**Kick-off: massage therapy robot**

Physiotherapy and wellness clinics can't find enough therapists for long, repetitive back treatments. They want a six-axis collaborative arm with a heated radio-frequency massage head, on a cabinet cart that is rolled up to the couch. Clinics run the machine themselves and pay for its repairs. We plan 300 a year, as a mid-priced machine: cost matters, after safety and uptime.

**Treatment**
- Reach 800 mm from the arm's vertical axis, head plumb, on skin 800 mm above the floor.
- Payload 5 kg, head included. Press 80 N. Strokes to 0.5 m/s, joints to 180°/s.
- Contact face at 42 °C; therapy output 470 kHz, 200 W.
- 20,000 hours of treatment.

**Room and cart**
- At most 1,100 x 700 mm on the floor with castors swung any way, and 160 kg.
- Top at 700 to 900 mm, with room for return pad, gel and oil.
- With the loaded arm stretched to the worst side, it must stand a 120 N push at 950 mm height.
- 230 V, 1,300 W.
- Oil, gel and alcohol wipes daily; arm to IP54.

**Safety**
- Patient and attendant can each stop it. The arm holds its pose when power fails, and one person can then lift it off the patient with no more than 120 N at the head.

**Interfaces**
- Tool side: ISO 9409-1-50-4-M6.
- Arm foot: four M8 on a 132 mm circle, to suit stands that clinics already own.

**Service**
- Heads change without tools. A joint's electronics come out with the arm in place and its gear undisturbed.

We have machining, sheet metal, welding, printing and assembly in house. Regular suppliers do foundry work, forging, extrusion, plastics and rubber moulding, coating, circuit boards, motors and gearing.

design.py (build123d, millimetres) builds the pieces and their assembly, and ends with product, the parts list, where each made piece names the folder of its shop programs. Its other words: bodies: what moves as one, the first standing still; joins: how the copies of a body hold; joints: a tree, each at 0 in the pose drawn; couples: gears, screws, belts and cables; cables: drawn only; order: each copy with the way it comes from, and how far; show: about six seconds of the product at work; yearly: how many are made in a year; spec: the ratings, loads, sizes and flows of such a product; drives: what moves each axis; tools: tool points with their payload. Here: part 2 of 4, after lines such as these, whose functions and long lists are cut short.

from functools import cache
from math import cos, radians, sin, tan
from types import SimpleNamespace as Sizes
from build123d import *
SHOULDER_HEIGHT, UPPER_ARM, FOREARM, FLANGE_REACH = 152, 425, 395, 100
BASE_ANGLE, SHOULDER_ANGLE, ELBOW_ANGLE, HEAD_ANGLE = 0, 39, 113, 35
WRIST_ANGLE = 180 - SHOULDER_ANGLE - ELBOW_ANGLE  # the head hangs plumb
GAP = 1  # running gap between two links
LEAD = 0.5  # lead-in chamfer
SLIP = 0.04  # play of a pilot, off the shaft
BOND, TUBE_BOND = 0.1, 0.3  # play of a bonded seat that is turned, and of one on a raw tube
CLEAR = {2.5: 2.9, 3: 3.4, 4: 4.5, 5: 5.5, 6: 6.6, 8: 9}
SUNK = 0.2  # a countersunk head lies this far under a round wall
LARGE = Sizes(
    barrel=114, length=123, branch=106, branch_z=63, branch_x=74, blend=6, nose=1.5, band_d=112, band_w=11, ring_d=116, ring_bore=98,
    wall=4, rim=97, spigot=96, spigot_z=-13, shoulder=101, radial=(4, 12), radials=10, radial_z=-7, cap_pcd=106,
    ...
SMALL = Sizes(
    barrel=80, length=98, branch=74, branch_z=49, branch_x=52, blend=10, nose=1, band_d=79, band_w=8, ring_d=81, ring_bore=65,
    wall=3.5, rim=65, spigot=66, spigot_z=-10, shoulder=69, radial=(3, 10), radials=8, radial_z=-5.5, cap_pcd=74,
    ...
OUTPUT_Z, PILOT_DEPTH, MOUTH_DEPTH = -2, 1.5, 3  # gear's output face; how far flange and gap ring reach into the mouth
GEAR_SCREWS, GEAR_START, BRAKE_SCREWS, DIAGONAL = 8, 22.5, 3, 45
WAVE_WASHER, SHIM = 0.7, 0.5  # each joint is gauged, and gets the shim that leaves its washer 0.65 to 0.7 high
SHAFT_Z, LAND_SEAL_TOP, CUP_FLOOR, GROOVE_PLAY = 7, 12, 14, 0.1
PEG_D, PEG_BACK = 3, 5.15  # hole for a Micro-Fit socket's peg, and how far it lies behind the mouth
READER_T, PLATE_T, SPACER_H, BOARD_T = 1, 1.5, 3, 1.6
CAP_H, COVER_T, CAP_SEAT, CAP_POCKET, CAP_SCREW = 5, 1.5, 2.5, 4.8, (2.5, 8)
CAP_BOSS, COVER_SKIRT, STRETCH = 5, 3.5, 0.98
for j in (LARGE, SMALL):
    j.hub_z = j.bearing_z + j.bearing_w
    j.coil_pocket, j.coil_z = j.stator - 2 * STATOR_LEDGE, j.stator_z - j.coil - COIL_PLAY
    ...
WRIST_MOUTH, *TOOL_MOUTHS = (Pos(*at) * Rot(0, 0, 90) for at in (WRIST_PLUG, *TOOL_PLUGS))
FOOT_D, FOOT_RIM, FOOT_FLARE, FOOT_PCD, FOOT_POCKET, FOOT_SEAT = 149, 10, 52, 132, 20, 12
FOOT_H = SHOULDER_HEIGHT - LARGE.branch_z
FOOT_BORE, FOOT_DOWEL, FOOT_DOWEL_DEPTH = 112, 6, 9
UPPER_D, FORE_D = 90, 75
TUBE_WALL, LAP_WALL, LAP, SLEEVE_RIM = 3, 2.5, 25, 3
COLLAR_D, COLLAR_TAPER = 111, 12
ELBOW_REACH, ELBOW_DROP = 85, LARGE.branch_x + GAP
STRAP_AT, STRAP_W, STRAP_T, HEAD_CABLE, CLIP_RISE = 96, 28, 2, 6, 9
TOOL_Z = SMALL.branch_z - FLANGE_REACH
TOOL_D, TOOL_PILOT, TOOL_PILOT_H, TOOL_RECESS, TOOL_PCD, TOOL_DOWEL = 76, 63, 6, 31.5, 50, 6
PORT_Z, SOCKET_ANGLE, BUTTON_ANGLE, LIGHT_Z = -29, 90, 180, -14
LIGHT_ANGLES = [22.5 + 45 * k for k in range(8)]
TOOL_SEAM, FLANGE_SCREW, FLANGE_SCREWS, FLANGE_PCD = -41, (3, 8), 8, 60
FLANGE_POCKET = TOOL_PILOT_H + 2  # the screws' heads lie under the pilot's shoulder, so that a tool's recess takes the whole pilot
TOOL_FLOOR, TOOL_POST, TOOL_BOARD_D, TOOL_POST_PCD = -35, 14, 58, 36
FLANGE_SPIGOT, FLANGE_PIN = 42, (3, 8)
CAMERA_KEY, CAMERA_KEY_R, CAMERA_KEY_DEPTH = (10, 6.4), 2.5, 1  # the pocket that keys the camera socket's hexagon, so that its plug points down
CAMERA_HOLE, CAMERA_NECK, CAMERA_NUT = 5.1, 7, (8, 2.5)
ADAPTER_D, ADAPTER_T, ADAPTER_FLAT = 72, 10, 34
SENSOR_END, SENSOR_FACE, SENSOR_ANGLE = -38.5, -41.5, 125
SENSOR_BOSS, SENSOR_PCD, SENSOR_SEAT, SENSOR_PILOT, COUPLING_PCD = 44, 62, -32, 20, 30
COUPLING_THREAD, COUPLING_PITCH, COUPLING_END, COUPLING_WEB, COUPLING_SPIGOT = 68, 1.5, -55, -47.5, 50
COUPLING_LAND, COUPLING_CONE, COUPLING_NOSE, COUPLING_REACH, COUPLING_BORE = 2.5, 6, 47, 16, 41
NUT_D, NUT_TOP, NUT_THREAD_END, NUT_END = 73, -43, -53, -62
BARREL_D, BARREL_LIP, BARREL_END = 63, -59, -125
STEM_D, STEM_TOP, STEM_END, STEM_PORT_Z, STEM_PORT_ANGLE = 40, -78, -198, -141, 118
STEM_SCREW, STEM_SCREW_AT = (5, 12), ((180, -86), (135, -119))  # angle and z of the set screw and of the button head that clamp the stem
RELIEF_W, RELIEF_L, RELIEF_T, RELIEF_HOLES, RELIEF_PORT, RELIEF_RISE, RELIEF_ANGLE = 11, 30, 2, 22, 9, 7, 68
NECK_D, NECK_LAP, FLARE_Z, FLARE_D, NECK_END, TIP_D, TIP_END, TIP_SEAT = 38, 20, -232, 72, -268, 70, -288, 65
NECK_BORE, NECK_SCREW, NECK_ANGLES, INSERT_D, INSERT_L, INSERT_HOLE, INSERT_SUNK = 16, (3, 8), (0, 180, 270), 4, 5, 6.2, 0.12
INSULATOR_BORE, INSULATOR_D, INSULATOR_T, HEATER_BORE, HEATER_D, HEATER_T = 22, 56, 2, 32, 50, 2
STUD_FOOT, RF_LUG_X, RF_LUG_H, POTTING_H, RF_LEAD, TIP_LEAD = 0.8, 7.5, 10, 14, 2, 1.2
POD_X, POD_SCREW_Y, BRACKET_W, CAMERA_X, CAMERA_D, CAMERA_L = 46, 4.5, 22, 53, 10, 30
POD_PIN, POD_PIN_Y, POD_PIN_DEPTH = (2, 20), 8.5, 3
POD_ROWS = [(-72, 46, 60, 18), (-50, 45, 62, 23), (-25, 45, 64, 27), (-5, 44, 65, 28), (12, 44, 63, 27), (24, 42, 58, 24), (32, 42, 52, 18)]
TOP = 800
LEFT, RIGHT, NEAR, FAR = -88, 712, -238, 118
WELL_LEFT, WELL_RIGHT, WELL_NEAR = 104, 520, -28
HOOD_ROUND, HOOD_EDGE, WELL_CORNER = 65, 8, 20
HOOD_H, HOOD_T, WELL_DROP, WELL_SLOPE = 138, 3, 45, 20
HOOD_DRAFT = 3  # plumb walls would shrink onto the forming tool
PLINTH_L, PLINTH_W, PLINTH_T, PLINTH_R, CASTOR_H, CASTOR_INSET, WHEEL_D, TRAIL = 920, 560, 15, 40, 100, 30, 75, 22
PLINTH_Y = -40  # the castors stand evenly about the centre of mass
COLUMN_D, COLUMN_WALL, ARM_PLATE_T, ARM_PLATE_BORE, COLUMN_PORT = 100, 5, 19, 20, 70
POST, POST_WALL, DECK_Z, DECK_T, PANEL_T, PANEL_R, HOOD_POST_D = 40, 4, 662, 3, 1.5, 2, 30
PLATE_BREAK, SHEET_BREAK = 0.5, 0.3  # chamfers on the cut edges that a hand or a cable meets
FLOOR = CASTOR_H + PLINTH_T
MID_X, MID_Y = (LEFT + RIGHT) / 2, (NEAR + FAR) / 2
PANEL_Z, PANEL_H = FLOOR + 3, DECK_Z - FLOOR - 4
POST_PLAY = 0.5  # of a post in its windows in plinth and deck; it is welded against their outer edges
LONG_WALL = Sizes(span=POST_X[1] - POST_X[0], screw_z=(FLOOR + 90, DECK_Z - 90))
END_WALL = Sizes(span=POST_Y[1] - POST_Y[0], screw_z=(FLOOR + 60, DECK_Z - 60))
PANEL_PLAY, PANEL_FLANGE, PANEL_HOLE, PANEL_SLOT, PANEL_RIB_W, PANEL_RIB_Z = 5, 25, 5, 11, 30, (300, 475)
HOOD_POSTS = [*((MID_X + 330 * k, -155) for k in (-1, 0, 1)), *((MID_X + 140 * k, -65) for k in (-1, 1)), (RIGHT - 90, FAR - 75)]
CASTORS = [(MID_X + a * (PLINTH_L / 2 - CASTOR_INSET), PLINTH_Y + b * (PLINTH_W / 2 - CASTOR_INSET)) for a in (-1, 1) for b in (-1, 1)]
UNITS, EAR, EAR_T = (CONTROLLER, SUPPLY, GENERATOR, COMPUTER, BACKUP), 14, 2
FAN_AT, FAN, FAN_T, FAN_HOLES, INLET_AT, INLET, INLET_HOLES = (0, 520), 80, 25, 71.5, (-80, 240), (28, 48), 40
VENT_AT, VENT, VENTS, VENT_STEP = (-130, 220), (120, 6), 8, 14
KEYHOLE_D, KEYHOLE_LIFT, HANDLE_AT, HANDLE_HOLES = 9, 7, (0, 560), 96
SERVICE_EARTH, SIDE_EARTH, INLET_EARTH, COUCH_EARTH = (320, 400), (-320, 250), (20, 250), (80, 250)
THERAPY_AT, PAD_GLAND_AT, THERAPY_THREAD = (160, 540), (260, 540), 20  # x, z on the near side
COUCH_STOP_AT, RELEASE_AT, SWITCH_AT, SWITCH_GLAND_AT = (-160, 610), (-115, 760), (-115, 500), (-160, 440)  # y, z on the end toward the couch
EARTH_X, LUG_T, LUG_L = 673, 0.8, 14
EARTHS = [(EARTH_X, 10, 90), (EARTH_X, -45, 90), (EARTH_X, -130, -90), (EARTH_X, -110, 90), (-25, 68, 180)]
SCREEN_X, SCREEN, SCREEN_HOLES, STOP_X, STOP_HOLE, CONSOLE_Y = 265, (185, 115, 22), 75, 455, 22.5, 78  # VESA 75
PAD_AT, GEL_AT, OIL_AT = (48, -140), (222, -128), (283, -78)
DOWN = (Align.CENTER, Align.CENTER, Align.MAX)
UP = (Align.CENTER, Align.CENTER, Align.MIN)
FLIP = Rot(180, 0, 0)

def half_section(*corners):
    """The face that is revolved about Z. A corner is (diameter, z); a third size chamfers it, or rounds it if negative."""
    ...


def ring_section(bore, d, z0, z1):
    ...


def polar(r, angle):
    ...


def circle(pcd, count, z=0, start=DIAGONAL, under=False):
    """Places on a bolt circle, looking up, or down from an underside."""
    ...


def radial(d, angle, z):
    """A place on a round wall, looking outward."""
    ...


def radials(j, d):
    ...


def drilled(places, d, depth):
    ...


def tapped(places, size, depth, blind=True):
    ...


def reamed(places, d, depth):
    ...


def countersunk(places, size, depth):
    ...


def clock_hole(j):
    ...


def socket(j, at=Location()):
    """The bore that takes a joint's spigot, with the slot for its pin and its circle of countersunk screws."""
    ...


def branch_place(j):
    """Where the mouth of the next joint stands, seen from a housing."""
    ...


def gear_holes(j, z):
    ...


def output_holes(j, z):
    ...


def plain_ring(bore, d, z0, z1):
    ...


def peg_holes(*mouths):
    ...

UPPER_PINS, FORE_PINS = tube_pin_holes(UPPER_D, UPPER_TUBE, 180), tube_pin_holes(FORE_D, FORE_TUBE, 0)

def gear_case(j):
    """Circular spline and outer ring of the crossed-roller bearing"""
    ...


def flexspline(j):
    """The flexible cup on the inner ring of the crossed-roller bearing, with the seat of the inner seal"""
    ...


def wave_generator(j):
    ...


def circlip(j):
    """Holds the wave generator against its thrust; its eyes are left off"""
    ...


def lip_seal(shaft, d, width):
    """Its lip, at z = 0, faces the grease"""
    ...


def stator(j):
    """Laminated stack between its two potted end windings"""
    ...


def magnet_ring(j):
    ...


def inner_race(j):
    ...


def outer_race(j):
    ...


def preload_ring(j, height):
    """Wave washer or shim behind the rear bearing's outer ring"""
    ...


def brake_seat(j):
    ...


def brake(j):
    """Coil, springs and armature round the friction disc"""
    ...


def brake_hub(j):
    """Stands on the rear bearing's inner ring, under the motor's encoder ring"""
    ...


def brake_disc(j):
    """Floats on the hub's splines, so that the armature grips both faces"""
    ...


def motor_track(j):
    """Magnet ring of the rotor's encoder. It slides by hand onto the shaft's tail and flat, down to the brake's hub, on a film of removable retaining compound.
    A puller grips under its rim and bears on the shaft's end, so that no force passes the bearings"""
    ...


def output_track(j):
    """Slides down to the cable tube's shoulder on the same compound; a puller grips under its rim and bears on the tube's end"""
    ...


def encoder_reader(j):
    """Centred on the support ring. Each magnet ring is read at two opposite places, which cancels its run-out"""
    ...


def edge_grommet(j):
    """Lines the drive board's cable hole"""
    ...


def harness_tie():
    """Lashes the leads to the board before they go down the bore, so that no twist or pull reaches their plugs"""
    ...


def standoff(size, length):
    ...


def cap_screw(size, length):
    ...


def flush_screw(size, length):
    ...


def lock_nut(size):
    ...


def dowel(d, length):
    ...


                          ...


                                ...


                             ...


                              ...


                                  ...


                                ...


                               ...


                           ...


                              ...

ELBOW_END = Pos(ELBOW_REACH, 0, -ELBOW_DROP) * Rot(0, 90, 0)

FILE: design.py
def make_collar():
    """Hides the screws at each end of the upper tube."""
    z0, z1 = -GAP - LARGE.band_w, SLEEVE_RIM
    with BuildPart() as part:
        revolve(half_section((LARGE.branch * STRETCH, z0), (COLLAR_D, z0), (COLLAR_D - 0.5, z1 + 1, -3), (UPPER_D + 4, z1 + COLLAR_TAPER), (UPPER_D * STRETCH, z1 + COLLAR_TAPER),
                             (UPPER_D * STRETCH, z1 + COLLAR_TAPER - 2), (LARGE.branch * STRETCH, z1)), Axis.Z)
    return part.part


TOOL_THREAD, TOOL_POST_THREAD, CAMERA_THREAD, LIGHT_HOLE = TOOL_SEAM - TOOL_Z, 10, 5, 4
CAMERA_SEAT = radial(TOOL_D - 2 * CAMERA_KEY_DEPTH, 0, PORT_Z)
CAMERA_NUT_SEAT = radial((SMALL.spigot ** 2 - CAMERA_NUT[0] ** 2) ** 0.5, 0, PORT_Z) * FLIP


def flange_holes(z):
    return circle(FLANGE_PCD, FLANGE_SCREWS, z, 180 / FLANGE_SCREWS, under=True)


def flange_pin_hole(under=False):
    return circle(FLANGE_PCD - 2, 1, TOOL_SEAM, 0, under)


def make_tool_housing():
    seat_z = -GAP - 2 * SMALL.band_w
    with BuildPart() as part:
        revolve(half_section((FLANGE_SPIGOT, TOOL_FLOOR), (FLANGE_SPIGOT, TOOL_SEAM, LEAD), (TOOL_D, TOOL_SEAM, 0.3), (TOOL_D, seat_z), (SMALL.branch, seat_z),
                             (SMALL.branch, -GAP), (SMALL.spigot, -GAP), (SMALL.spigot, TOOL_FLOOR, -1)), Axis.Z)
        socket(SMALL)
        tapped(flange_holes(TOOL_SEAM), FLANGE_SCREW[0], TOOL_FLOOR - TOOL_SEAM, blind=False)
        drilled(flange_pin_hole(under=True), FLANGE_PIN[0], TOOL_FLOOR - TOOL_SEAM)
        tapped([radial(TOOL_D, a, PORT_Z) for a in (SOCKET_ANGLE, BUTTON_ANGLE)], 8, 7, blind=False)  # M8 x 1
        with BuildSketch(Plane(CAMERA_SEAT)):
            RectangleRounded(*CAMERA_KEY, CAMERA_KEY_R)
        extrude(amount=2 * CAMERA_KEY_DEPTH, mode=Mode.SUBTRACT)
        drilled([CAMERA_SEAT], CAMERA_HOLE, 6)
        drilled([radial(SMALL.branch, a, LIGHT_Z) for a in LIGHT_ANGLES], LIGHT_HOLE, 6)
    return part.part


FLANGE_PIN_DEPTH = 2


def make_tool_flange():
    step_z = TOOL_Z + TOOL_PILOT_H
    with BuildPart() as part:
        revolve(half_section((0, TOOL_FLOOR), (0, step_z), (TOOL_RECESS, step_z), (TOOL_RECESS, TOOL_Z, LEAD), (TOOL_PILOT, TOOL_Z, LEAD), (TOOL_PILOT, step_z),
                             (TOOL_D, step_z, 1), (TOOL_D, TOOL_SEAM, 0.3), (FLANGE_SPIGOT - SLIP, TOOL_SEAM), (FLANGE_SPIGOT - SLIP, TOOL_FLOOR, LEAD)), Axis.Z)
        tapped(circle(TOOL_PCD, 4, TOOL_Z, under=True), 6, TOOL_THREAD, blind=False)
        reamed(circle(TOOL_PCD, 1, TOOL_Z, 90, under=True), TOOL_DOWEL, TOOL_DOWEL + 1)
        tapped(circle(TOOL_POST_PCD, 2, TOOL_FLOOR, 0), 2.5, TOOL_POST_THREAD)
        drilled(flange_holes(TOOL_Z), 2 * FLANGE_SCREW[0], FLANGE_POCKET)
        drilled(flange_holes(step_z), CLEAR[FLANGE_SCREW[0]], TOOL_SEAM - step_z)
        reamed(flange_pin_hole(), FLANGE_PIN[0], FLANGE_PIN_DEPTH)
    return part.part


def make_tool_board():
    with BuildPart() as part:
        with BuildSketch():
            Circle(TOOL_BOARD_D / 2)
            with PolarLocations(TOOL_POST_PCD / 2, 2):
                Circle(1.35, mode=Mode.SUBTRACT)
            with Locations(*peg_holes(TOOL_MOUTHS[0])):
                Circle(PEG_D / 2, mode=Mode.SUBTRACT)
        extrude(amount=BOARD_T)
    return part.part


# ================================================================ head
def pod_holes(x, y=POD_SCREW_Y):
    return [Pos(x, side * y, -ADAPTER_T / 2) * Rot(0, 90, 0) for side in (-1, 1)]


ADAPTER_SEAT, ADAPTER_BORE, SENSOR_START, POD_SEAT, POD_THREAD = -3.5, 11, 22.5, 58, 7


def make_adapter():
    with BuildPart() as part:
        revolve(half_section((SENSOR_PILOT, -ADAPTER_T, LEAD), (ADAPTER_D, -ADAPTER_T, LEAD), (ADAPTER_D, 0, LEAD), (TOOL_RECESS - SLIP, 0), (TOOL_RECESS - SLIP, 5, LEAD), (SENSOR_PILOT, 5)), Axis.Z)
        with Locations((ADAPTER_FLAT, 0, 0)):
            Box(5, ADAPTER_D, ADAPTER_T, align=(Align.MIN, Align.CENTER, Align.MAX), mode=Mode.SUBTRACT)
        drilled(circle(TOOL_PCD, 4, -ADAPTER_T, under=True), CLEAR[6], ADAPTER_T)
        drilled(circle(TOOL_PCD, 4, -ADAPTER_T, under=True), ADAPTER_BORE, ADAPTER_T + ADAPTER_SEAT)
        drilled(circle(TOOL_PCD, 1, 0, 90), TOOL_DOWEL, ADAPTER_T)
        tapped(circle(SENSOR_PCD, 4, 0, SENSOR_START), 4, ADAPTER_T, blind=False)
        tapped(pod_holes(ADAPTER_FLAT), 3, POD_THREAD)
        reamed(pod_holes(ADAPTER_FLAT, POD_PIN_Y), POD_PIN[0], POD_PIN_DEPTH)
    return part.part


def make_camera_bracket():
    with BuildPart() as part:
        with Locations((ADAPTER_FLAT, 0, 0)):
            Box(POD_X - ADAPTER_FLAT, BRACKET_W, ADAPTER_T, align=(Align.MIN, Align.CENTER, Align.MAX))
        drilled(pod_holes(POD_X), CLEAR[3], POD_X - ADAPTER_FLAT)
        drilled(pod_holes(POD_X, POD_PIN_Y), POD_PIN[0], POD_X - ADAPTER_FLAT)
    return part.part


POD_PIN_HOLES, POD_PIN_SEAT = [p * FLIP for p in pod_holes(POD_X, POD_PIN_Y)], POD_PIN[1] - POD_PIN_DEPTH - (POD_X - ADAPTER_FLAT) + LEAD


def make_camera_pod():
    bottom, port = POD_ROWS[0][0], PORT_Z - TOOL_Z
    with BuildPart() as part:
        for z, x0, x1, width in POD_ROWS:
            with BuildSketch(Plane.XY.offset(z)):
                with Locations(((x0 + x1) / 2, 0)):
                    RectangleRounded(x1 - x0, width, 0.4 * (x1 - x0))
        loft()
        with Locations((POD_X, 0, -ADAPTER_T / 2)):  # seat for the bracket
            Box(6, 2 * BRACKET_W, ADAPTER_T + 0.6, align=(Align.MAX, Align.CENTER, Align.CENTER), mode=Mode.SUBTRACT)
        drilled(pod_holes(POD_SEAT), CLEAR[3], 14)
        drilled(pod_holes(POD_SEAT + 10), 6, 10)
        drilled([Pos(CAMERA_X, 0, bottom) * FLIP], CAMERA_D + 0.3, CAMERA_L)
        reamed(POD_PIN_HOLES, POD_PIN[0], POD_PIN_SEAT)
        with Locations((CAMERA_X + 1.5, 0, port)):  # the camera's lead is laid into this slit
            Box(16, 2.6, port - bottom, align=(Align.MAX, Align.CENTER, Align.MAX), mode=Mode.SUBTRACT)
        with Locations((CAMERA_X - 1, 0, port + 5)):  # pocket over the camera's plug
            Box(14, 10, 21, align=(Align.MAX, Align.CENTER, Align.MAX), mode=Mode.SUBTRACT)
    return part.part


def force_sensor():
    with BuildPart() as part:
        revolve(half_section((0, SENSOR_FACE), (SENSOR_BOSS - SLIP, SENSOR_FACE, 0.3), (SENSOR_BOSS - SLIP, SENSOR_END), (ADAPTER_D, SENSOR_END, LEAD), (ADAPTER_D, -ADAPTER_T, LEAD),
                             (SENSOR_PILOT - SLIP, -ADAPTER_T), (SENSOR_PILOT - SLIP, 3 - ADAPTER_T, LEAD), (0, 3 - ADAPTER_T)), Axis.Z)
        places = circle(SENSOR_PCD, 4, SENSOR_END, SENSOR_START, under=True)
        drilled(places, CLEAR[4], -ADAPTER_T - SENSOR_END)
        drilled(places, 7.5, SENSOR_SEAT - SENSOR_END)
        tapped(circle(COUPLING_PCD, 4, SENSOR_FACE, under=True), 5, 8, blind=False)
    return part.part


# The pin stands out further than the collar's thread reaches, so a head that is turned wrongly can't be locked. A dimple on the barrel marks its hole.
KEY_PIN, KEY_PCD, KEY_OUT, KEY_ANGLE = (3, 20), 56.5, NUT_TOP - COUPLING_END + 2, 90
KEY_MARK, KEY_MARK_D = [radial(BARREL_D, KEY_ANGLE, NUT_END - 14)], 2


def key_hole(under=False):
    return circle(KEY_PCD, 1, COUPLING_END, KEY_ANGLE, under)


def make_coupling():
    """A loose nose and a cone lead the barrel onto a land that is too short to wedge"""
    top, end, land, land_end = SENSOR_FACE + 1.5, COUPLING_END - COUPLING_REACH, COUPLING_SPIGOT - 1.5 * SLIP, COUPLING_END - COUPLING_LAND
    with BuildPart() as part:
        revolve(half_section((16, SENSOR_FACE), (16, COUPLING_WEB), (COUPLING_BORE, COUPLING_WEB, -LEAD), (COUPLING_BORE, end, LEAD), (COUPLING_NOSE, end, 1),
                             (COUPLING_NOSE, land_end - COUPLING_CONE), (land, land_end), (land, COUPLING_END), (COUPLING_THREAD, COUPLING_END, 1),
                             (COUPLING_THREAD, top, 1), (SENSOR_BOSS, top, 0.3), (SENSOR_BOSS, SENSOR_FACE)), Axis.Z)
        drilled(circle(COUPLING_PCD, 4, SENSOR_FACE), CLEAR[5], SENSOR_FACE - COUPLING_WEB)
        reamed(key_hole(under=True), KEY_PIN[0], KEY_PIN[1] - KEY_OUT)
    return part.part


def make_locking_collar():
    """Draws the barrel's lip against the coupling, so that heads are changed by hand. Its outside is knurled for oily fingers."""
    relief, bore = COUPLING_THREAD + 0.5, BARREL_D + 0.2
    with BuildPart() as part:
        revolve(half_section((bore, NUT_END), (NUT_D, NUT_END, 2), (NUT_D, NUT_TOP, LEAD), (COUPLING_THREAD, NUT_TOP), (COUPLING_THREAD, NUT_THREAD_END),
                             (relief, NUT_THREAD_END), (relief, BARREL_LIP), (bore, BARREL_LIP)), Axis.Z)
    return part.part


def stem_screw_holes(d):
    return [radial(d, *at) for at in STEM_SCREW_AT]


def make_barrel():
    with BuildPart() as part:
        revolve(half_section((STEM_D + TUBE_BOND, BARREL_END, LEAD), (BARREL_D, BARREL_END, 1), (BARREL_D, BARREL_LIP), (BARREL_D + 3, BARREL_LIP), (BARREL_D + 3, COUPLING_END, 0.3),
                             (COUPLING_SPIGOT, COUPLING_END, LEAD), (COUPLING_SPIGOT, STEM_TOP + 4, -1), (STEM_D - 2 * TUBE_WALL, STEM_TOP + 4), (STEM_D - 2 * TUBE_WALL, STEM_TOP),
                             (STEM_D + TUBE_BOND, STEM_TOP)), Axis.Z)
        tapped(stem_screw_holes(BARREL_D), STEM_SCREW[0], 13, blind=False)
        drilled(key_hole(), CLEAR[KEY_PIN[0]], KEY_OUT + 0.5)
        drilled(KEY_MARK, KEY_MARK_D, LEAD)
    return part.part


def neck_holes(d):
    return [radial(d, angle, STEM_END + 8) for angle in NECK_ANGLES]


def relief_holes(z=0):
    return [Pos(side * RELIEF_HOLES / 2, 0, z) for side in (-1, 1)]


STEM_PORT = radial(STEM_D, STEM_PORT_ANGLE, STEM_PORT_Z)


def make_stem():
    bore, seat, seat_top = STEM_D - 2 * TUBE_WALL, STEM_D - 2 * LAP_WALL, STEM_END + NECK_LAP + 1
    with BuildPart() as part:
        revolve(half_section((seat, STEM_END, LEAD), (STEM_D, STEM_END), (STEM_D, STEM_TOP), (bore, STEM_TOP), (bore, seat_top), (seat, seat_top)), Axis.Z)
        drilled([STEM_PORT], RELIEF_PORT, 6)
        tapped([STEM_PORT * p for p in relief_holes()], 3, 6, blind=False)
        countersunk(neck_holes(STEM_D), NECK_SCREW[0], TUBE_WALL + 1)
    return part.part


NECK_SPIGOT, NECK_MOUTH, TIP_LAP = STEM_D - 2 * LAP_WALL - 2 * SLIP, 58, 8


def make_neck():
    """Insulates the electrode from the stem, and stands oil and alcohol. With electrode, heater and socket it is a sealed tip,
    which a plug and three screws in brass inserts set free. The inserts' holes are blind."""
    lap, seat, rim_z = NECK_SPIGOT, TIP_SEAT - BOND, NECK_END + 9
    with BuildPart() as part:
        revolve(half_section((NECK_BORE, STEM_END + NECK_LAP), (NECK_BORE, FLARE_Z - 8), (NECK_MOUTH, NECK_END + 4), (NECK_MOUTH, NECK_END - TIP_LAP), (seat, NECK_END - TIP_LAP, LEAD), (seat, NECK_END),
                             (FLARE_D, NECK_END), (FLARE_D, rim_z, -8), (NECK_D, FLARE_Z - 8, -22), (NECK_D, STEM_END), (lap, STEM_END), (lap, STEM_END + NECK_LAP, LEAD)), Axis.Z)
        drilled(neck_holes(lap), INSERT_D, INSERT_HOLE)
    return part.part


TIP_FLOOR, TIP_ROUND = TIP_END + 3, 4


def make_electrode():
    with BuildPart() as part:
        revolve(half_section((0, TIP_END), (TIP_D, TIP_END, -7), (TIP_D, NECK_END), (TIP_SEAT, NECK_END, 0.3), (TIP_SEAT, TIP_FLOOR, -TIP_ROUND), (0, TIP_FLOOR)), Axis.Z)
    return part.part


def weld_stud():
    """M4 x 8, with a contact flange as wide as the lug"""
    with BuildPart() as part:
        revolve(half_section((0, 0), (9, 0), (9, STUD_FOOT), (4, STUD_FOOT), (4, 8, 0.4), (0, 8)), Axis.Z)
    return part.part


def electrode_lug():
    """A ring terminal whose barrel stands upright, so that the live lead rises in the middle, away from the heater"""
    with BuildPart() as part:
        with BuildSketch():
            Circle(4.5)
            Rectangle(RF_LUG_X, 3, align=(Align.MIN, Align.CENTER))
            Circle(2.15, mode=Mode.SUBTRACT)
        extrude(amount=LUG_T)
        with Locations((RF_LUG_X, 0)):
            Cylinder(2, RF_LUG_H, align=UP)
    return part.part


HEATER_TOP = INSULATOR_T + HEATER_T
HEATER_CORES = ("red", "black", "grey", "grey", "blue")  # foil, thermistor and screen
HEATER_TAGS = [polar(HEATER_BORE / 2 + 3, 140 + 20 * k) for k in range(len(HEATER_CORES))]


def heater_insulator():
    """Ceramic between the live floor and the heater: it bars 20 kV, and passes 15 W for one degree"""
    return plain_ring(INSULATOR_BORE, INSULATOR_D, 0, INSULATOR_T)


def heater():
    return plain_ring(HEATER_BORE, HEATER_D, INSULATOR_T, HEATER_TOP)


def tip_potting():
    """Poured through the neck under vacuum. It buries all bare live metal, the heater and the leads' ends, and leaves no path through air or along a free face"""
    rim = NECK_END - TIP_LAP - TIP_FLOOR
    with BuildPart() as part:
        revolve(half_section((0, 0), (TIP_SEAT, 0, -TIP_ROUND), (TIP_SEAT, rim), (NECK_MOUTH, rim), (NECK_MOUTH, POTTING_H), (0, POTTING_H)), Axis.Z)
        for buried in (heater_insulator(), heater(), weld_stud(), Pos(Z=STUD_FOOT) * electrode_lug(), Pos(Z=STUD_FOOT + LUG_T) * lock_nut(4)):
            add(buried, mode=Mode.SUBTRACT)
        drilled([Pos(Z=STUD_FOOT + LUG_T)], CLEAR[4], LUG_T)
        drilled([Pos(*at, POTTING_H) for at in HEATER_TAGS], TIP_LEAD, POTTING_H - HEATER_TOP)
        drilled([Pos(RF_LUG_X, 0, POTTING_H)], RF_LEAD, POTTING_H - RF_LUG_H)
    return part.part


SOCKET_NECK, SOCKET_HEX, SOCKET_NOSE, STRAIGHT_PLUG = 5, 2, 7, 24


def panel_socket(thread=8, neck=SOCKET_NECK):
    """A round socket in a wall that lies under z = 0."""
    with BuildPart() as part:
        revolve(ring_section(0, thread, -neck, SOCKET_NOSE), Axis.Z)
        with BuildSketch():
            RegularPolygon(1.25 * thread / 2, 6, major_radius=False)
        extrude(amount=SOCKET_HEX)
    return part.part


def straight_plug(thread):
    with BuildPart() as part:
        revolve(half_section((thread, SOCKET_HEX), (thread + 4, SOCKET_HEX), (thread + 4, 13, 1), (thread, 13), (thread - 3, STRAIGHT_PLUG, -1), (0, STRAIGHT_PLUG),
                             (0, SOCKET_NOSE + LEAD), (thread, SOCKET_NOSE + LEAD)), Axis.Z)
    return part.part


TIP_THREAD = 16


def tip_socket():
    with BuildPart() as part:
        add(panel_socket(TIP_THREAD, 0))
        Cylinder((NECK_BORE - BOND) / 2, SOCKET_NECK, align=DOWN)
    return part.part


PLUG_RISE, PLUG_TAIL = 11.5, 22
CAMERA_PLUG_RISE, CAMERA_PLUG_TAIL = 10, 14


def angled_plug(thread=8, rise=PLUG_RISE, tail=PLUG_TAIL):
    top = rise + thread / 2 + LEAD
    with BuildPart() as part:
        revolve(half_section((thread, SOCKET_HEX), (thread + 3, SOCKET_HEX), (thread + 3, top, -thread / 4), (0, top), (0, SOCKET_NOSE + 0.2), (thread, SOCKET_NOSE + 0.2)), Axis.Z)
        with Locations(Pos(0, 0, rise) * Rot(0, 90, 0)):
            Cylinder(thread / 2, tail, align=UP)
    return part.part

def strain_relief():
    """Moulded onto the head's cable; its saddle lies on the stem, along x, and its spigot lines the port."""
    with BuildPart() as part:
        with BuildSketch(Plane.XY.offset(RELIEF_T)):
            SlotOverall(RELIEF_L, RELIEF_W)
        extrude(amount=-RELIEF_T - 1)
        with Locations((0, 0, -STEM_D / 2)):
            Cylinder(STEM_D / 2, 2 * RELIEF_L, rotation=(0, 90, 0), mode=Mode.SUBTRACT)
        revolve(half_section((0, -TUBE_WALL - 1), (RELIEF_PORT - 0.2, -TUBE_WALL - 1, LEAD), (RELIEF_PORT - 0.2, 1), (10, 1), (10, RELIEF_RISE + 5, -2), (0, RELIEF_RISE + 5)), Axis.Z)
        with Locations(Pos(0, 0, RELIEF_RISE) * Rot(0, 0, RELIEF_ANGLE) * Rot(0, 90, 0)):
            Cylinder(4, PLUG_TAIL, align=UP)
        drilled(relief_holes(RELIEF_T), CLEAR[3], RELIEF_T + 1)
    return part.part


def guide_button():
    with BuildPart() as part:
        revolve(half_section((0, -8), (8, -8), (8, 0), (11, 0), (11, 2, LEAD), (6, 2), (6, 3, -LEAD), (0, 3)), Axis.Z)
    return part.part


def set_screw(size, length):
    with BuildPart() as part:
        revolve(half_section((0, -length), (size, -length, 0.6), (size, 0), (0, 0)), Axis.Z)
        with BuildSketch():
            RegularPolygon(size / 4, 6, major_radius=False)
        extrude(amount=-size / 2, mode=Mode.SUBTRACT)
    return part.part


def cable_clip():
    """A self-adhesive saddle. The cable snaps in and slides along x, so that its hanging loops pay out as the joints turn."""
    with BuildPart() as part:
        with BuildSketch():
            RectangleRounded(20, 44, 5)
        extrude(amount=3)
        with BuildSketch(Plane.YZ):
            with Locations((0, CLIP_RISE - 1)):
                RectangleRounded(18, 15, 5)
            with Locations((0, CLIP_RISE)):
                Circle(HEAD_CABLE / 2 + 0.8, mode=Mode.SUBTRACT)
                Rectangle(HEAD_CABLE - 1.5, CLIP_RISE, align=(Align.CENTER, Align.MIN), mode=Mode.SUBTRACT)
        extrude(amount=7, both=True)
    return part.part


def strap():
    """Round the upper tube and the cable that lies on it at +y."""
    with BuildPart() as part:
        with BuildSketch():
            for more, mode in ((STRAP_T, Mode.ADD), (0, Mode.SUBTRACT)):
                big, small, lift = UPPER_D / 2 + more, HEAD_CABLE / 2 + 0.5 + more, (UPPER_D + HEAD_CABLE) / 2
                rise = (big - small) / lift
                run = (1 - rise ** 2) ** 0.5
                a, b = (big * run, big * rise), (small * run, lift + small * rise)
                with BuildLine():
                    ThreePointArc((-a[0], a[1]), (0, -big), a)
                    Line(a, b)
                    ThreePointArc(b, (0, lift + small), (-b[0], b[1]))
                    Line((-b[0], b[1]), (-a[0], a[1]))
                make_face(mode=mode)
        extrude(amount=STRAP_W)
    return part.part


# ================================================================ cart
CONSOLE = Pos(0, WELL_NEAR, TOP - WELL_DROP) * Rot(-WELL_SLOPE, 0, 0)  # the sloping floor of the well
SCREEN_PLACE, STOP_PLACE = CONSOLE * Pos(SCREEN_X, CONSOLE_Y), CONSOLE * Pos(STOP_X, CONSOLE_Y)
SCREEN_SCREWS = [Pos(a * SCREEN_HOLES / 2, b * SCREEN_HOLES / 2) for a in (-1, 1) for b in (-1, 1)]
SCREEN_PORT, HOOD_PORT = 20, FOOT_D + 3
RELEASE_PLACE = Pos(LEFT, RELEASE_AT[0], TOP) * Rot(0, HOOD_DRAFT - 90, 0) * Pos(RELEASE_AT[1] - TOP, 0)  # above the couch, beside the arm's foot


def hood_form(inset=0, depth=HOOD_H):
    """The hood's outside, or the face that lies inset under it."""
    lean = tan(radians(HOOD_DRAFT))
    with BuildPart() as well:
        for drop in (-10, HOOD_H):
            less = drop * lean - inset
            with BuildSketch(Plane.XY.offset(TOP - drop)):
                with Locations(((WELL_LEFT + WELL_RIGHT) / 2, WELL_NEAR + 100)):
                    RectangleRounded(WELL_RIGHT - WELL_LEFT - 2 * less, 200 - 2 * less, WELL_CORNER - less)
        loft(ruled=True)
        split(bisect_by=Plane(CONSOLE).offset(-inset))
        fillet(well.faces().sort_by(Axis.Z)[0].edges(), HOOD_EDGE + inset)
    with BuildPart() as form:
        for drop in (depth, inset):
            more = 2 * (drop * lean - inset)
            with BuildSketch(Plane.XY.offset(TOP - drop)):
                with Locations((MID_X, MID_Y)):
                    Rectangle(RIGHT - LEFT + more, FAR - NEAR + more)
        loft(ruled=True)
        fillet(form.edges().group_by(Axis.Z)[-1].sort_by(Axis.Y)[0], HOOD_ROUND - inset)
        add(well.part, mode=Mode.SUBTRACT)
        sharp = []
        for edge in form.edges().filter_by(lambda e: e.center().Z > TOP - depth + 1):
            a, b = (f.normal_at(edge @ 0.5) for f in form.faces() if any(edge.is_same(e) for e in f.edges()))
            if a.dot(b) < 0.9:
                sharp.append(edge)
        fillet(sharp, HOOD_EDGE - inset)
    return form.part


def make_hood():
    with BuildPart() as part:
        add(hood_form())
        add(hood_form(HOOD_T, HOOD_H + 1), mode=Mode.SUBTRACT)
        drilled([Pos(0, 0, TOP + 1)], HOOD_PORT, 6)
        drilled([STOP_PLACE, RELEASE_PLACE], STOP_HOLE, 5)
        drilled([SCREEN_PLACE], SCREEN_PORT, 5)
        drilled([SCREEN_PLACE * p for p in SCREEN_SCREWS], CLEAR[4], 5)
    return part.part


HOOD_POST_H, HOOD_POST_THREAD = TOP - HOOD_T - DECK_Z - DECK_T, 19


def make_hood_post():
    with BuildPart() as part:
        Cylinder(HOOD_POST_D / 2, HOOD_POST_H, align=UP)
        tapped([FLIP], 6, HOOD_POST_THREAD)
    return part.part


CONSOLE_POST_D, CONSOLE_POST_X, SCREEN_GASKET_T = 25, 34, 1.5
UNDER_STOP = (STOP_PLACE * Pos(Z=-HOOD_T)).position
CONSOLE_POSTS, CONSOLE_POST_H = [(STOP_X + side * CONSOLE_POST_X, UNDER_STOP.Y) for side in (-1, 1)], UNDER_STOP.Z - DECK_Z - DECK_T


def make_console_post():
    """Leads a blow on the stop button into the deck"""
    with BuildPart() as part:
        Cylinder(CONSOLE_POST_D / 2, CONSOLE_POST_H + CONSOLE_POST_D, align=UP)
        split(bisect_by=Plane(Pos(Z=CONSOLE_POST_H) * Rot(-WELL_SLOPE, 0, 0)), keep=Keep.BOTTOM)
        tapped([FLIP], 6, HOOD_POST_THREAD)
    return part.part


def make_screen_gasket():
    """Keeps spilt oil and gel from the screen's port and screws"""
    with BuildPart() as part:
        with BuildSketch():
            RectangleRounded(SCREEN_HOLES + 20, SCREEN_HOLES + 20, 10)
            Circle(SCREEN_HOLES / 2, mode=Mode.SUBTRACT)
            with Locations(*SCREEN_SCREWS):
                Circle(CLEAR[4] / 2, mode=Mode.SUBTRACT)
        extrude(amount=SCREEN_GASKET_T)
    return part.part


def ear_holes(unit):
    return [(a * (unit.size[0] + EAR) / 2, b * (unit.size[1] / 2 - EAR)) for a in (-1, 1) for b in (-1, 1)]


UNIT_SCREWS = [(unit.at[0] + x, unit.at[1] + y) for unit in UNITS for x, y in ear_holes(unit)]
# through threads for castors and units, each countersunk at the mouth that stays open
PLINTH_THREADS = {12: [Pos(x, y, PLINTH_T) for x, y in CASTORS], 5: [Pos(x, y) * FLIP for x, y in UNIT_SCREWS]}
EARTH_HOLES, EARTH_THREAD = [Pos(x, y, PLINTH_T) for x, y, _ in EARTHS], 9


def post_windows():
    """Cut alike in plinth and deck, they place both ends of each post before it is welded."""
    with BuildSketch(mode=Mode.PRIVATE) as sketch:
        with Locations((MID_X, MID_Y)), GridLocations(LONG_WALL.span - POST_PLAY, END_WALL.span - POST_PLAY, 2, 2):
            RectangleRounded(POST + POST_PLAY, POST + POST_PLAY, 1.5 * POST_WALL)
    return sketch.sketch


def make_plinth():
    """Its weight keeps the cart upright with the arm stretched out"""
    with BuildPart() as part:
        with BuildSketch():
            with Locations((MID_X, PLINTH_Y)):
                RectangleRounded(PLINTH_L, PLINTH_W, PLINTH_R)
        extrude(amount=PLINTH_T)
        extrude(post_windows(), PLINTH_T, mode=Mode.SUBTRACT)
        chamfer(part.faces().filter_by(Plane.XY).edges(), PLATE_BREAK)
        for size, places in PLINTH_THREADS.items():
            tapped(places, size, PLINTH_T, blind=False)
            with Locations(*places):
                Cone(size / 2, size / 2 + PLATE_BREAK, PLATE_BREAK, align=DOWN, mode=Mode.SUBTRACT)
        tapped(EARTH_HOLES, 4, EARTH_THREAD)
    return part.part


COLUMN_H, COLUMN_PORT_D = TOP - ARM_PLATE_T - FLOOR, 25


def make_column():
    with BuildPart() as part:
        revolve(ring_section(COLUMN_D - 2 * COLUMN_WALL, COLUMN_D, 0, COLUMN_H), Axis.Z)
        drilled([radial(COLUMN_D, 0, COLUMN_PORT)], COLUMN_PORT_D, 10)
    return part.part


def make_arm_plate():
    with BuildPart() as part:
        revolve(ring_section(ARM_PLATE_BORE, FOOT_D, 0, ARM_PLATE_T), Axis.Z)  # M20 x 1 for the arm's socket
        tapped(circle(FOOT_PCD, 4, ARM_PLATE_T), 8, ARM_PLATE_T, blind=False)
        reamed(circle(FOOT_PCD, 2, ARM_PLATE_T, 0), FOOT_DOWEL, FOOT_DOWEL_DEPTH + 1)
    return part.part


def post_holes():
    return [radial(POST, a, z - CASTOR_H) for angles, wall in (((0, 180), END_WALL), ((90, 270), LONG_WALL)) for a in angles for z in wall.screw_z]


def make_post():
    """Ends flush with the plinth's underside and the deck's top"""
    with BuildPart() as part:
        with BuildSketch():
            RectangleRounded(POST, POST, 2 * POST_WALL)
            RectangleRounded(POST - 2 * POST_WALL, POST - 2 * POST_WALL, POST_WALL, mode=Mode.SUBTRACT)
        extrude(amount=DECK_Z + DECK_T - CASTOR_H)
        tapped(post_holes(), 4, POST_WALL, blind=False)
    return part.part


POST_CAP_T, POST_CAP_DEPTH, POST_CAP_WALL = 3, 12, 2


def post_cap():
    """Covers a post's sawn end under the plinth, where fingers lift the cart over a sill."""
    bore = POST - 2 * POST_WALL
    with BuildPart() as part:
        with BuildSketch():
            RectangleRounded(POST, POST, 2 * POST_WALL)
        extrude(amount=-POST_CAP_T)
        fillet(part.edges().group_by(Axis.Z)[0], POST_CAP_T / 2)
        with BuildSketch():
            RectangleRounded(bore, bore, POST_WALL + LEAD)
            RectangleRounded(bore - 2 * POST_CAP_WALL, bore - 2 * POST_CAP_WALL, POST_WALL + LEAD - POST_CAP_WALL, mode=Mode.SUBTRACT)
        extrude(amount=POST_CAP_DEPTH)
        chamfer(part.faces().sort_by(Axis.Z)[-1].outer_wire().edges(), LEAD)
    return part.part


DECK_SLOT_AT, DECK_SLOT, DECK_PORT = (SCREEN_X, 20), (230, 110), 36  # for the console's cables and screws, and the air
STOP_PORT, RELEASE_PORT = (STOP_X, DECK_SLOT_AT[1]), (LEFT + 60, RELEASE_AT[0])
DECK_BRIM = 3.5  # reaches to half a millimetre from the hood's skirt, and locates it
DECK_RELIEF, DECK_RELIEF_L, DECK_R = 2, 120, 5  # the brim falls back toward the corners, where a hood that comes out small can't give


def make_deck():
    end, side = RIGHT - MID_X + DECK_BRIM, FAR - MID_Y + DECK_BRIM
    with BuildSketch() as outline:
        Polygon((0, 0), (end, 0), (end, side - DECK_RELIEF_L), (end - DECK_RELIEF, side - DECK_RELIEF), (end - DECK_RELIEF_L, side), (0, side), align=None)
        fillet(outline.vertices().sort_by_distance((end, side))[0], DECK_R)
        mirror(about=Plane.XZ)
        mirror(about=Plane.YZ)
    with BuildPart() as part:
        with BuildSketch():
            with Locations((MID_X, MID_Y)):
                add(outline.sketch)
            with Locations(DECK_SLOT_AT):
                SlotOverall(*DECK_SLOT, mode=Mode.SUBTRACT)
            with Locations(STOP_PORT, RELEASE_PORT):
                Circle(DECK_PORT / 2, mode=Mode.SUBTRACT)
        extrude(amount=DECK_T)
        chamfer(part.faces().filter_by(Plane.XY).edges(), PLATE_BREAK)
        extrude(post_windows(), DECK_T, mode=Mode.SUBTRACT)
        drilled([Pos(Z=DECK_T)], COLUMN_D + 0.1, DECK_T)  # dressed to the tube before it is welded
        drilled([Pos(x, y, DECK_T) for x, y in HOOD_POSTS + CONSOLE_POSTS], CLEAR[6], DECK_T)
    return part.part


# the middle of each panel's outside, on the floor; y runs up and z into the cabinet
REAR, NEAR_SIDE, INLET_END, COUCH_END = (Pos(x, y) * Rot(0, 0, turn) * Rot(90, 0, 0) for x, y, turn in ((MID_X, FAR, 0), (MID_X, NEAR, 180), (RIGHT, MID_Y, -90), (LEFT, MID_Y, 90)))
THERAPY_PLACE, PAD_GLAND = (Pos(x, NEAR, z) * Rot(90, 0, 0) for x, z in (THERAPY_AT, PAD_GLAND_AT))
COUCH_STOP, SWITCH_PLACE, SWITCH_GLAND = (Pos(LEFT, y, z) * Rot(0, -90, 0) for y, z in (COUCH_STOP_AT, SWITCH_AT, SWITCH_GLAND_AT))
GLAND_PLACES, GLAND_HOLE = [PAD_GLAND, SWITCH_GLAND], 12.4
FAN_SCREWS = [(a * FAN_HOLES / 2, b * FAN_HOLES / 2) for a in (-1, 1) for b in (-1, 1)]
INLET_SCREWS = [(a * INLET_HOLES / 2, 0) for a in (-1, 1)]
FOLD = PANEL_R + PANEL_T


def channel(wall, width):
    """A sheet that reaches along x from post to post, with both long edges folded inward."""
    with BuildPart() as part:
        with BuildSketch(Plane.YZ) as section:
            Rectangle(width, PANEL_FLANGE, align=(Align.CENTER, Align.MIN))
            with Locations((0, PANEL_T)):
                Rectangle(width - 2 * PANEL_T, PANEL_FLANGE, align=(Align.CENTER, Align.MIN), mode=Mode.SUBTRACT)
            fillet(section.vertices().group_by(Axis.Y)[1], PANEL_R)
            fillet(section.vertices().group_by(Axis.Y)[0], FOLD)
        extrude(amount=(wall.span - POST) / 2 - PANEL_PLAY, both=True)
    return part.part


def wall_screws(wall):
    """The lower two, then the upper two."""
    return [Pos(side * wall.span / 2, z) for z in wall.screw_z for side in (-1, 1)]


def flanged_panel(wall, earth, height=PANEL_H, slots=4):
    """Flanged at top and bottom; its flat ends lie on the posts, and their slots take up 3 mm to either side.
    The small chamfers on its ends and air slots are cut but not drawn"""
    with BuildPart() as part:
        with Locations((0, PANEL_Z + height / 2)):
            Box(wall.span + POST - 2 * PANEL_PLAY, height - 2 * (FOLD + PANEL_T), PANEL_T, align=UP)
        fillet(part.edges().filter_by(Axis.Z), PANEL_R)
        add(Pos(0, PANEL_Z + height / 2) * channel(wall, height))
        with BuildSketch():
            with Locations(*wall_screws(wall)[:slots]):
                SlotOverall(PANEL_SLOT, PANEL_HOLE)
            with Locations(earth):
                Circle(PANEL_HOLE / 2)
        extrude(amount=PANEL_T, mode=Mode.SUBTRACT)
    return part.part


def make_panel_rib():
    """Two are spot welded inside each long panel"""
    return channel(LONG_WALL, PANEL_RIB_W)


def make_side_panel():
    with BuildPart() as part:
        add(flanged_panel(LONG_WALL, SIDE_EARTH))
        drilled([NEAR_SIDE.inverse() * THERAPY_PLACE], THERAPY_THREAD + 0.4, PANEL_T)
        drilled([NEAR_SIDE.inverse() * PAD_GLAND], GLAND_HOLE, PANEL_T)
    return part.part


def make_couch_panel():
    with BuildPart() as part:
        add(flanged_panel(END_WALL, COUCH_EARTH))
        drilled([COUCH_END.inverse() * COUCH_STOP], STOP_HOLE, PANEL_T)
        drilled([COUCH_END.inverse() * SWITCH_GLAND], GLAND_HOLE, PANEL_T)
    return part.part


def make_inlet_panel():
    """Carries the mains inlet and the fan, and stays on the frame in service"""
    with BuildPart() as part:
        add(flanged_panel(END_WALL, INLET_EARTH))
        with BuildSketch():
            with Locations(FAN_AT):
                with GridLocations(0, 10, 1, 7):
                    SlotOverall(FAN - 20, VENT[1])
                with Locations(*FAN_SCREWS):
                    Circle(CLEAR[4] / 2)
            with Locations(INLET_AT):
                RectangleRounded(*INLET, 1)
                with Locations(*INLET_SCREWS):
                    Circle(CLEAR[3] / 2)
        extrude(amount=PANEL_T, mode=Mode.SUBTRACT)
    return part.part


def make_service_panel():
    """Hangs by two keyholes on its loosened upper screws, and is lifted off by its handle. Its only wire is an earth strap, long enough to stand it beside the cart"""
    with BuildPart() as part:
        add(flanged_panel(LONG_WALL, SERVICE_EARTH, PANEL_H - KEYHOLE_LIFT, slots=2))
        with BuildSketch():
            with Locations(*wall_screws(LONG_WALL)[2:]):
                Circle(PANEL_HOLE / 2)
                with Locations((0, -KEYHOLE_LIFT)):
                    Circle(KEYHOLE_D / 2)
                    Rectangle(PANEL_HOLE, KEYHOLE_LIFT, align=(Align.CENTER, Align.MIN))
            with Locations(HANDLE_AT), PolarLocations(HANDLE_HOLES / 2, 2):
                Circle(CLEAR[4] / 2)
            with Locations(VENT_AT), GridLocations(0, VENT_STEP, 1, VENTS):
                SlotOverall(*VENT)
        extrude(amount=PANEL_T, mode=Mode.SUBTRACT)
    return part.part


def closed_unit(unit):
    with BuildPart() as part:
        Box(*unit.size, align=UP)
        fillet(part.edges().filter_by(Axis.X).group_by(Axis.Z)[-1], 3)
        Box(unit.size[0] + 2 * EAR, unit.size[1], EAR_T, align=UP)
        drilled([Pos(x, y, EAR_T) for x, y in ear_holes(unit)], CLEAR[5], EAR_T)
    return part.part


def castor_fork():
    with BuildPart() as part:
        with BuildSketch(Plane.XZ):
            Polygon((-24, 88), (TRAIL - 12, 28), (TRAIL + 12, 28), (TRAIL + 14, 80), (TRAIL + 45, 80), (TRAIL + 45, 84), (24, 88), align=None)
        extrude(amount=17, both=True)
        Box(200, 26, WHEEL_D + 4, align=UP, mode=Mode.SUBTRACT)
        revolve(half_section((0, 88), (52, 88), (52, 96, -3), (24, 96), (24, CASTOR_H), (12, CASTOR_H), (12, FLOOR, 1), (0, FLOOR)), Axis.Z)
        with Locations((TRAIL, 0, WHEEL_D / 2)):
            Cylinder(4, 38, rotation=(90, 0, 0))
    return part.part


def castor_wheel():
    with BuildPart() as part:
        revolve(half_section((8.1, -12.9), (WHEEL_D, -12.9, -6), (WHEEL_D, 12.9, -6), (8.1, 12.9)), Axis.Z)
    return part.part


def fan():
    with BuildPart() as part:
        with BuildSketch():
            RectangleRounded(FAN, FAN, 4)
            Circle(FAN / 2 - 2, mode=Mode.SUBTRACT)
            Circle(16)
            with PolarLocations(FAN / 3, 7):
                Rectangle(FAN / 3 - 2, 2)
        extrude(amount=FAN_T)
        drilled([Pos(x, y, FAN_T) for x, y in FAN_SCREWS], CLEAR[4], FAN_T)
    return part.part


INLET_T = 6


def mains_inlet():
    """IEC 60320 C14, with switch, fuses and filter"""
    with BuildPart() as part:
        Box(INLET[0] - 1, INLET[1] - 1, 50, align=UP)
        Box(INLET_HOLES + 10, INLET[1] + 8, INLET_T, align=DOWN)
        with Locations((0, -11, -INLET_T)):
            Box(24, 17, 16, align=UP, mode=Mode.SUBTRACT)
        with Locations((0, 15, -INLET_T)):
            Box(18, 11, 3, align=DOWN)
        drilled([Pos(x, y) for x, y in INLET_SCREWS], CLEAR[3], INLET_T)
    return part.part


def earth_lug():
    """A toothed ring terminal that bites through the coat; the wire leaves along x"""
    with BuildPart() as part:
        with BuildSketch():
            Circle(4.5)
            Rectangle(LUG_L - 4, 3, align=(Align.MIN, Align.CENTER))
            Circle(2.15, mode=Mode.SUBTRACT)
        extrude(amount=LUG_T)
        with Locations(Pos(LUG_L, 0, 2.2) * Rot(0, 90, 0)):
            Cylinder(2, 8, align=DOWN)
    return part.part


def touch_screen():
    with BuildPart() as part:
        with BuildSketch():
            RectangleRounded(*SCREEN[:2], 6)
        extrude(amount=SCREEN[2])
        tapped([p * FLIP for p in SCREEN_SCREWS], 4, 9, blind=False)
    return part.part


def stop_button():
    with BuildPart() as part:
        revolve(half_section((0, -40), (20, -40), (20, -14), (22, -14), (22, 0), (30, 0), (30, 8), (20, 8), (20, 16), (40, 16), (40, 28, -8), (0, 28)), Axis.Z)
    return part.part


def release_button():
    """Its face lies sunk in the bezel, against chance knocks"""
    with BuildPart() as part:
        revolve(half_section((0, -40), (20, -40), (20, -14), (22, -14), (22, 0), (30, 0), (30, 11, 1), (24, 11), (24, 8), (0, 8)), Axis.Z)
    return part.part


SWITCH_L, SWITCH_D = 100, 30


def patient_switch():
    """A grip along x with a thumb button on its end; the magnet in its back parks it on the panel"""
    with BuildPart() as part:
        with BuildSketch(Plane.YZ):
            RectangleRounded(SWITCH_D, SWITCH_D, 10, align=(Align.CENTER, Align.MIN))
        extrude(amount=SWITCH_L)
        with Locations(Pos(SWITCH_L, 0, SWITCH_D / 2) * Rot(0, 90, 0)):
            Cylinder(10, 8, align=UP)
    return part.part


def panel_handle():
    with BuildPart() as part:
        with BuildSketch(Plane.XZ):
            RectangleRounded(HANDLE_HOLES + 10, 70, 14)
            RectangleRounded(HANDLE_HOLES - 10, 54, 6, mode=Mode.SUBTRACT)
        extrude(amount=6, both=True)
        split(bisect_by=Plane.XY)
        tapped(circle(HANDLE_HOLES, 2, 0, 0, under=True), 4, 10, blind=False)
    return part.part


def ring_nut(thread, across, height):
    with BuildPart() as part:
        with BuildSketch():
            RegularPolygon(across / 2, 6, major_radius=False)
            Circle(thread / 2, mode=Mode.SUBTRACT)
        extrude(amount=height)
    return part.part


def gland():
    with BuildPart() as part:
        revolve(half_section((6.5, -8), (12, -8), (12, 5.5), (16.7, 5.5), (16.7, 16), (12, 22), (6.5, 22)), Axis.Z)
        add(ring_nut(10, 15, 3.5))
    return part.part


def return_pad():
    with BuildPart() as part:
        for z, length, width in ((0, 168, 98), (6, 178, 108), (16, 172, 102), (26, 140, 76), (31, 80, 36)):
            with BuildSketch(Plane.XY.offset(z)):
                Ellipse(length / 2, width / 2)
        loft()
    return part.part


def gel_bottle():
    with BuildPart() as part:
        revolve(half_section((0, 0), (38, 0, -3), (38, 88, -8), (20, 98), (20, 112), (13, 114), (10, 132, -3), (0, 132)), Axis.Z)
    return part.part


def oil_bottle():
    with BuildPart() as part:
        revolve(half_section((0, 0), (60, 0, -5), (60, 150, -14), (26, 160), (26, 192, -3), (10, 192), (10, 222), (20, 222), (20, 234, -3), (0, 234)), Axis.Z)
        with Locations((0, 0, 229)):
            Box(28, 8, 6, align=(Align.MAX, Align.CENTER, Align.CENTER))
    return part.part


# ================================================================ where things stand
def place(origin, x, z):
    return Plane(origin, x_dir=x, z_dir=z).location


def toward(angle):
    return Vector(*polar(cos(radians(angle)), BASE_ANGLE), sin(radians(angle)))


FRONT = Vector(*polar(1, BASE_ANGLE - 90))
UPPER_WAY, FORE_WAY, WRIST_WAY = toward(SHOULDER_ANGLE), toward(SHOULDER_ANGLE + ELBOW_ANGLE), toward(SHOULDER_ANGLE + ELBOW_ANGLE + WRIST_ANGLE)
# M: each module's housing. O: its output, turned as the link that it is screwed to.
O1 = Pos(0, 0, TOP + FOOT_H)
M1 = O1 * Rot(0, 0, BASE_ANGLE - 90)
O2 = M1 * branch_place(LARGE)
M2 = place(O2.position, UPPER_WAY, FRONT)
M3 = place(M2.position + UPPER_WAY * UPPER_ARM, -UPPER_WAY, FRONT)
O3 = place(M3.position, FORE_WAY, FRONT)
M4 = place(O3.position + FORE_WAY * FOREARM - FRONT * (ELBOW_DROP - SMALL.branch_z), -FORE_WAY, -FRONT)
M5 = place(M4.position + FRONT * (SMALL.branch_x + GAP) + WRIST_WAY * SMALL.branch_z, -FRONT, -WRIST_WAY)
O4 = M5 * branch_place(SMALL)
M6 = place(M5.position + WRIST_WAY * (SMALL.branch_x + GAP) - Vector(0, 0, SMALL.branch_z), -WRIST_WAY, (0, 0, 1))
O5 = M6 * branch_place(SMALL)
O6 = M6 * Rot(0, 0, 180 + HEAD_ANGLE)
HEAD = O6 * Pos(0, 0, TOOL_Z)
LARGE.cases, LARGE.outputs, SMALL.cases, SMALL.outputs = (M1, M2, M3), (O1, O2, O3), (M4, M5, M6), (O4, O5, O6)
UPPER_ENDS, FORE_END = [m * branch_place(LARGE) for m in (M2, M3)], M4 * branch_place(SMALL)
STRAP_PLACE = place((M2 * Pos(STRAP_AT, 0, LARGE.branch_z)).position, FRONT.cross(UPPER_WAY), UPPER_WAY)
CLIPS = [m * Pos(0, 0, j.length + CAP_H) * Rot(0, 0, turn) for m, j, turn in ((M2, LARGE, 10), (M3, LARGE, 210), (M5, SMALL, -75))]
TOOL_SOCKET = O6 * radial(TOOL_D, SOCKET_ANGLE, PORT_Z) * Rot(0, 0, 135)
CAMERA_SOCKET, RELIEF_PLACE, BASE_SOCKET = O6 * CAMERA_SEAT, HEAD * STEM_PORT, Pos(Z=TOP)
TIP_SOCKET, STUD_PLACE, HANDLE_PLACE = HEAD * Pos(Z=STEM_END + NECK_LAP), HEAD * Pos(Z=TIP_FLOOR), REAR * Pos(*HANDLE_AT) * FLIP
STEM_SCREWS = [HEAD * at for at in stem_screw_holes(STEM_D + 2 * STEM_SCREW[1])]
UPPER_PLACE, FORE_PLACE = UPPER_ENDS[0] * Pos(Z=SLEEVE_RIM - GAP), O3 * ELBOW_END
LAP_PINS = [*(UPPER_PLACE * p for p in UPPER_PINS), *(FORE_PLACE * p for p in FORE_PINS)]
CLOCK_PINS = [frame * clock_hole(j)[0] for j, frames in ((LARGE, LARGE.outputs), (SMALL, SMALL.outputs), (LARGE, UPPER_ENDS), (SMALL, [FORE_END])) for frame in frames]
INLET_PLACE, FAN_PLACE = INLET_END * Pos(*INLET_AT), INLET_END * Pos(*FAN_AT, PANEL_T)
WALLS = [(REAR, LONG_WALL, SERVICE_EARTH), (NEAR_SIDE, LONG_WALL, SIDE_EARTH), (INLET_END, END_WALL, INLET_EARTH), (COUCH_END, END_WALL, COUCH_EARTH)]
PLINTH_LUGS = [Pos(x, y, FLOOR) * Rot(0, 0, turn) for x, y, turn in EARTHS]
PANEL_LUGS = [frame * Pos(*earth, PANEL_T) * Rot(0, 0, -90) for frame, _, earth in WALLS]
COLUMN_MOUTH = radial(COLUMN_D, 0, FLOOR + COLUMN_PORT)
PAD_PLACE = Pos(*PAD_AT, TOP) * Rot(0, 0, -25)


def each(frames, piece, places=(Location(),)):
    return [frame * at * piece for frame in frames for at in places]


def posts(j, z):
    return circle(j.post_pcd, 4, z)


def radial_screws(j, frames):
    return each(frames, flush_screw(*j.radial), radials(j, j.branch - 2 * SUNK))


def output_dowel(j):
    return j.dowel, 2 * (OUTPUT_Z - j.flange_z) - 2


BOARD_SCREW, THERAPY_NECK, BASE_NECK = 12, 12, 12

if __name__ == "__main__":
    assembly = Compound(children=[
        *each(LARGE.cases, make_large_housing()),  # Large housing
        *each(LARGE.cases, stator(LARGE)),  # Large stator
        *each(LARGE.cases, lip_seal(LARGE.journal, LARGE.seal, LARGE.seal_w), [Pos(Z=LARGE.web_z)]),  # Large lip seal
        *each(LARGE.outputs, lip_seal(LARGE.land, LARGE.land_seal, LARGE.seal_w), [Pos(Z=LAND_SEAL_TOP) * FLIP]),  # Large inner seal
        *each(LARGE.cases, make_large_rotor_shaft()),  # Large rotor shaft
        *each(LARGE.cases, magnet_ring(LARGE)),  # Large rotor
        *each(LARGE.cases, inner_race(LARGE), [Pos(Z=LARGE.bearing_z), Pos(Z=LARGE.rear_z)]),  # Large bearing inner ring
        *each(LARGE.cases, outer_race(LARGE), [Pos(Z=LARGE.bearing_z), Pos(Z=LARGE.rear_z)]),  # Large bearing outer ring
        *each(LARGE.cases, preload_ring(LARGE, WAVE_WASHER), [Pos(Z=LARGE.tail_z)]),  # Large wave washer
        *each(LARGE.cases, preload_ring(LARGE, SHIM), [Pos(Z=LARGE.tail_z + WAVE_WASHER)]),  # Large preload shim
        *each(LARGE.cases, make_large_bearing_carrier()),  # Large bearing carrier
        *each(LARGE.cases, standoff(LARGE.post, LARGE.reader_z - LARGE.brake_z), posts(LARGE, LARGE.brake_z)),  # Large standoff
        *each(LARGE.cases, gear_case(LARGE)),  # Large circular spline
        *each(LARGE.outputs, flexspline(LARGE)),  # Large flexspline
        *each(LARGE.cases, wave_generator(LARGE)),  # Large wave generator
        *each(LARGE.cases, circlip(LARGE)),  # Large circlip
        *each(LARGE.cases, cap_screw(*LARGE.gear_screw), gear_holes(LARGE, LARGE.gear_flange_z)),  # Large gear screw
        *each(LARGE.cases, make_large_gap_ring()),  # Large gap ring
        *each(LARGE.outputs, dowel(*output_dowel(LARGE)), [Pos(LARGE.out_pcd / 2, 0, LARGE.flange_z + 2)]),  # Large dowel
        *each(LARGE.outputs, make_large_output_flange()),  # Large output flange
        *each(LARGE.outputs, cap_screw(*LARGE.out_screw), output_holes(LARGE, LARGE.flange_z)),  # Large output screw
        *each(LARGE.outputs, make_large_cable_tube()),  # Large cable tube
        *each(LARGE.cases, brake(LARGE)),  # Large brake
        *each(LARGE.cases, brake_disc(LARGE)),  # Large brake disc
        *each(LARGE.cases, brake_hub(LARGE)),  # Large brake hub
        *each(LARGE.cases, cap_screw(*LARGE.brake_screw), circle(LARGE.brake_pcd, BRAKE_SCREWS, brake_seat(LARGE))),  # Large brake screw
        *each(LARGE.cases, motor_track(LARGE)),  # Large motor encoder ring
        *each(LARGE.outputs, output_track(LARGE)),  # Large output encoder ring
        *each(LARGE.cases, encoder_reader(LARGE), [Pos(Z=LARGE.reader_z)]),  # Large encoder reader
        *each(LARGE.cases, make_large_carrier_plate(), [Pos(Z=LARGE.plate_z)]),  # Large carrier plate
        *each(LARGE.cases, make_large_support_ring(), [Pos(Z=LARGE.plate_z)]),  # Large support ring
        *each(LARGE.cases, plain_ring(LARGE.post + 0.2, LARGE.post + 2, 0, SPACER_H), posts(LARGE, LARGE.plate_z + PLATE_T)),  # Large spacer

        *each(LARGE.cases, make_large_drive_board(), [Pos(Z=LARGE.board_z)]),  # Large drive board
        *each(LARGE.cases, edge_grommet(LARGE), [Pos(Z=LARGE.board_z)]),  # Large board grommet
        *each(LARGE.cases, harness_tie(), [Pos(LARGE.tie_x, 0, LARGE.board_z)]),  # Large harness tie
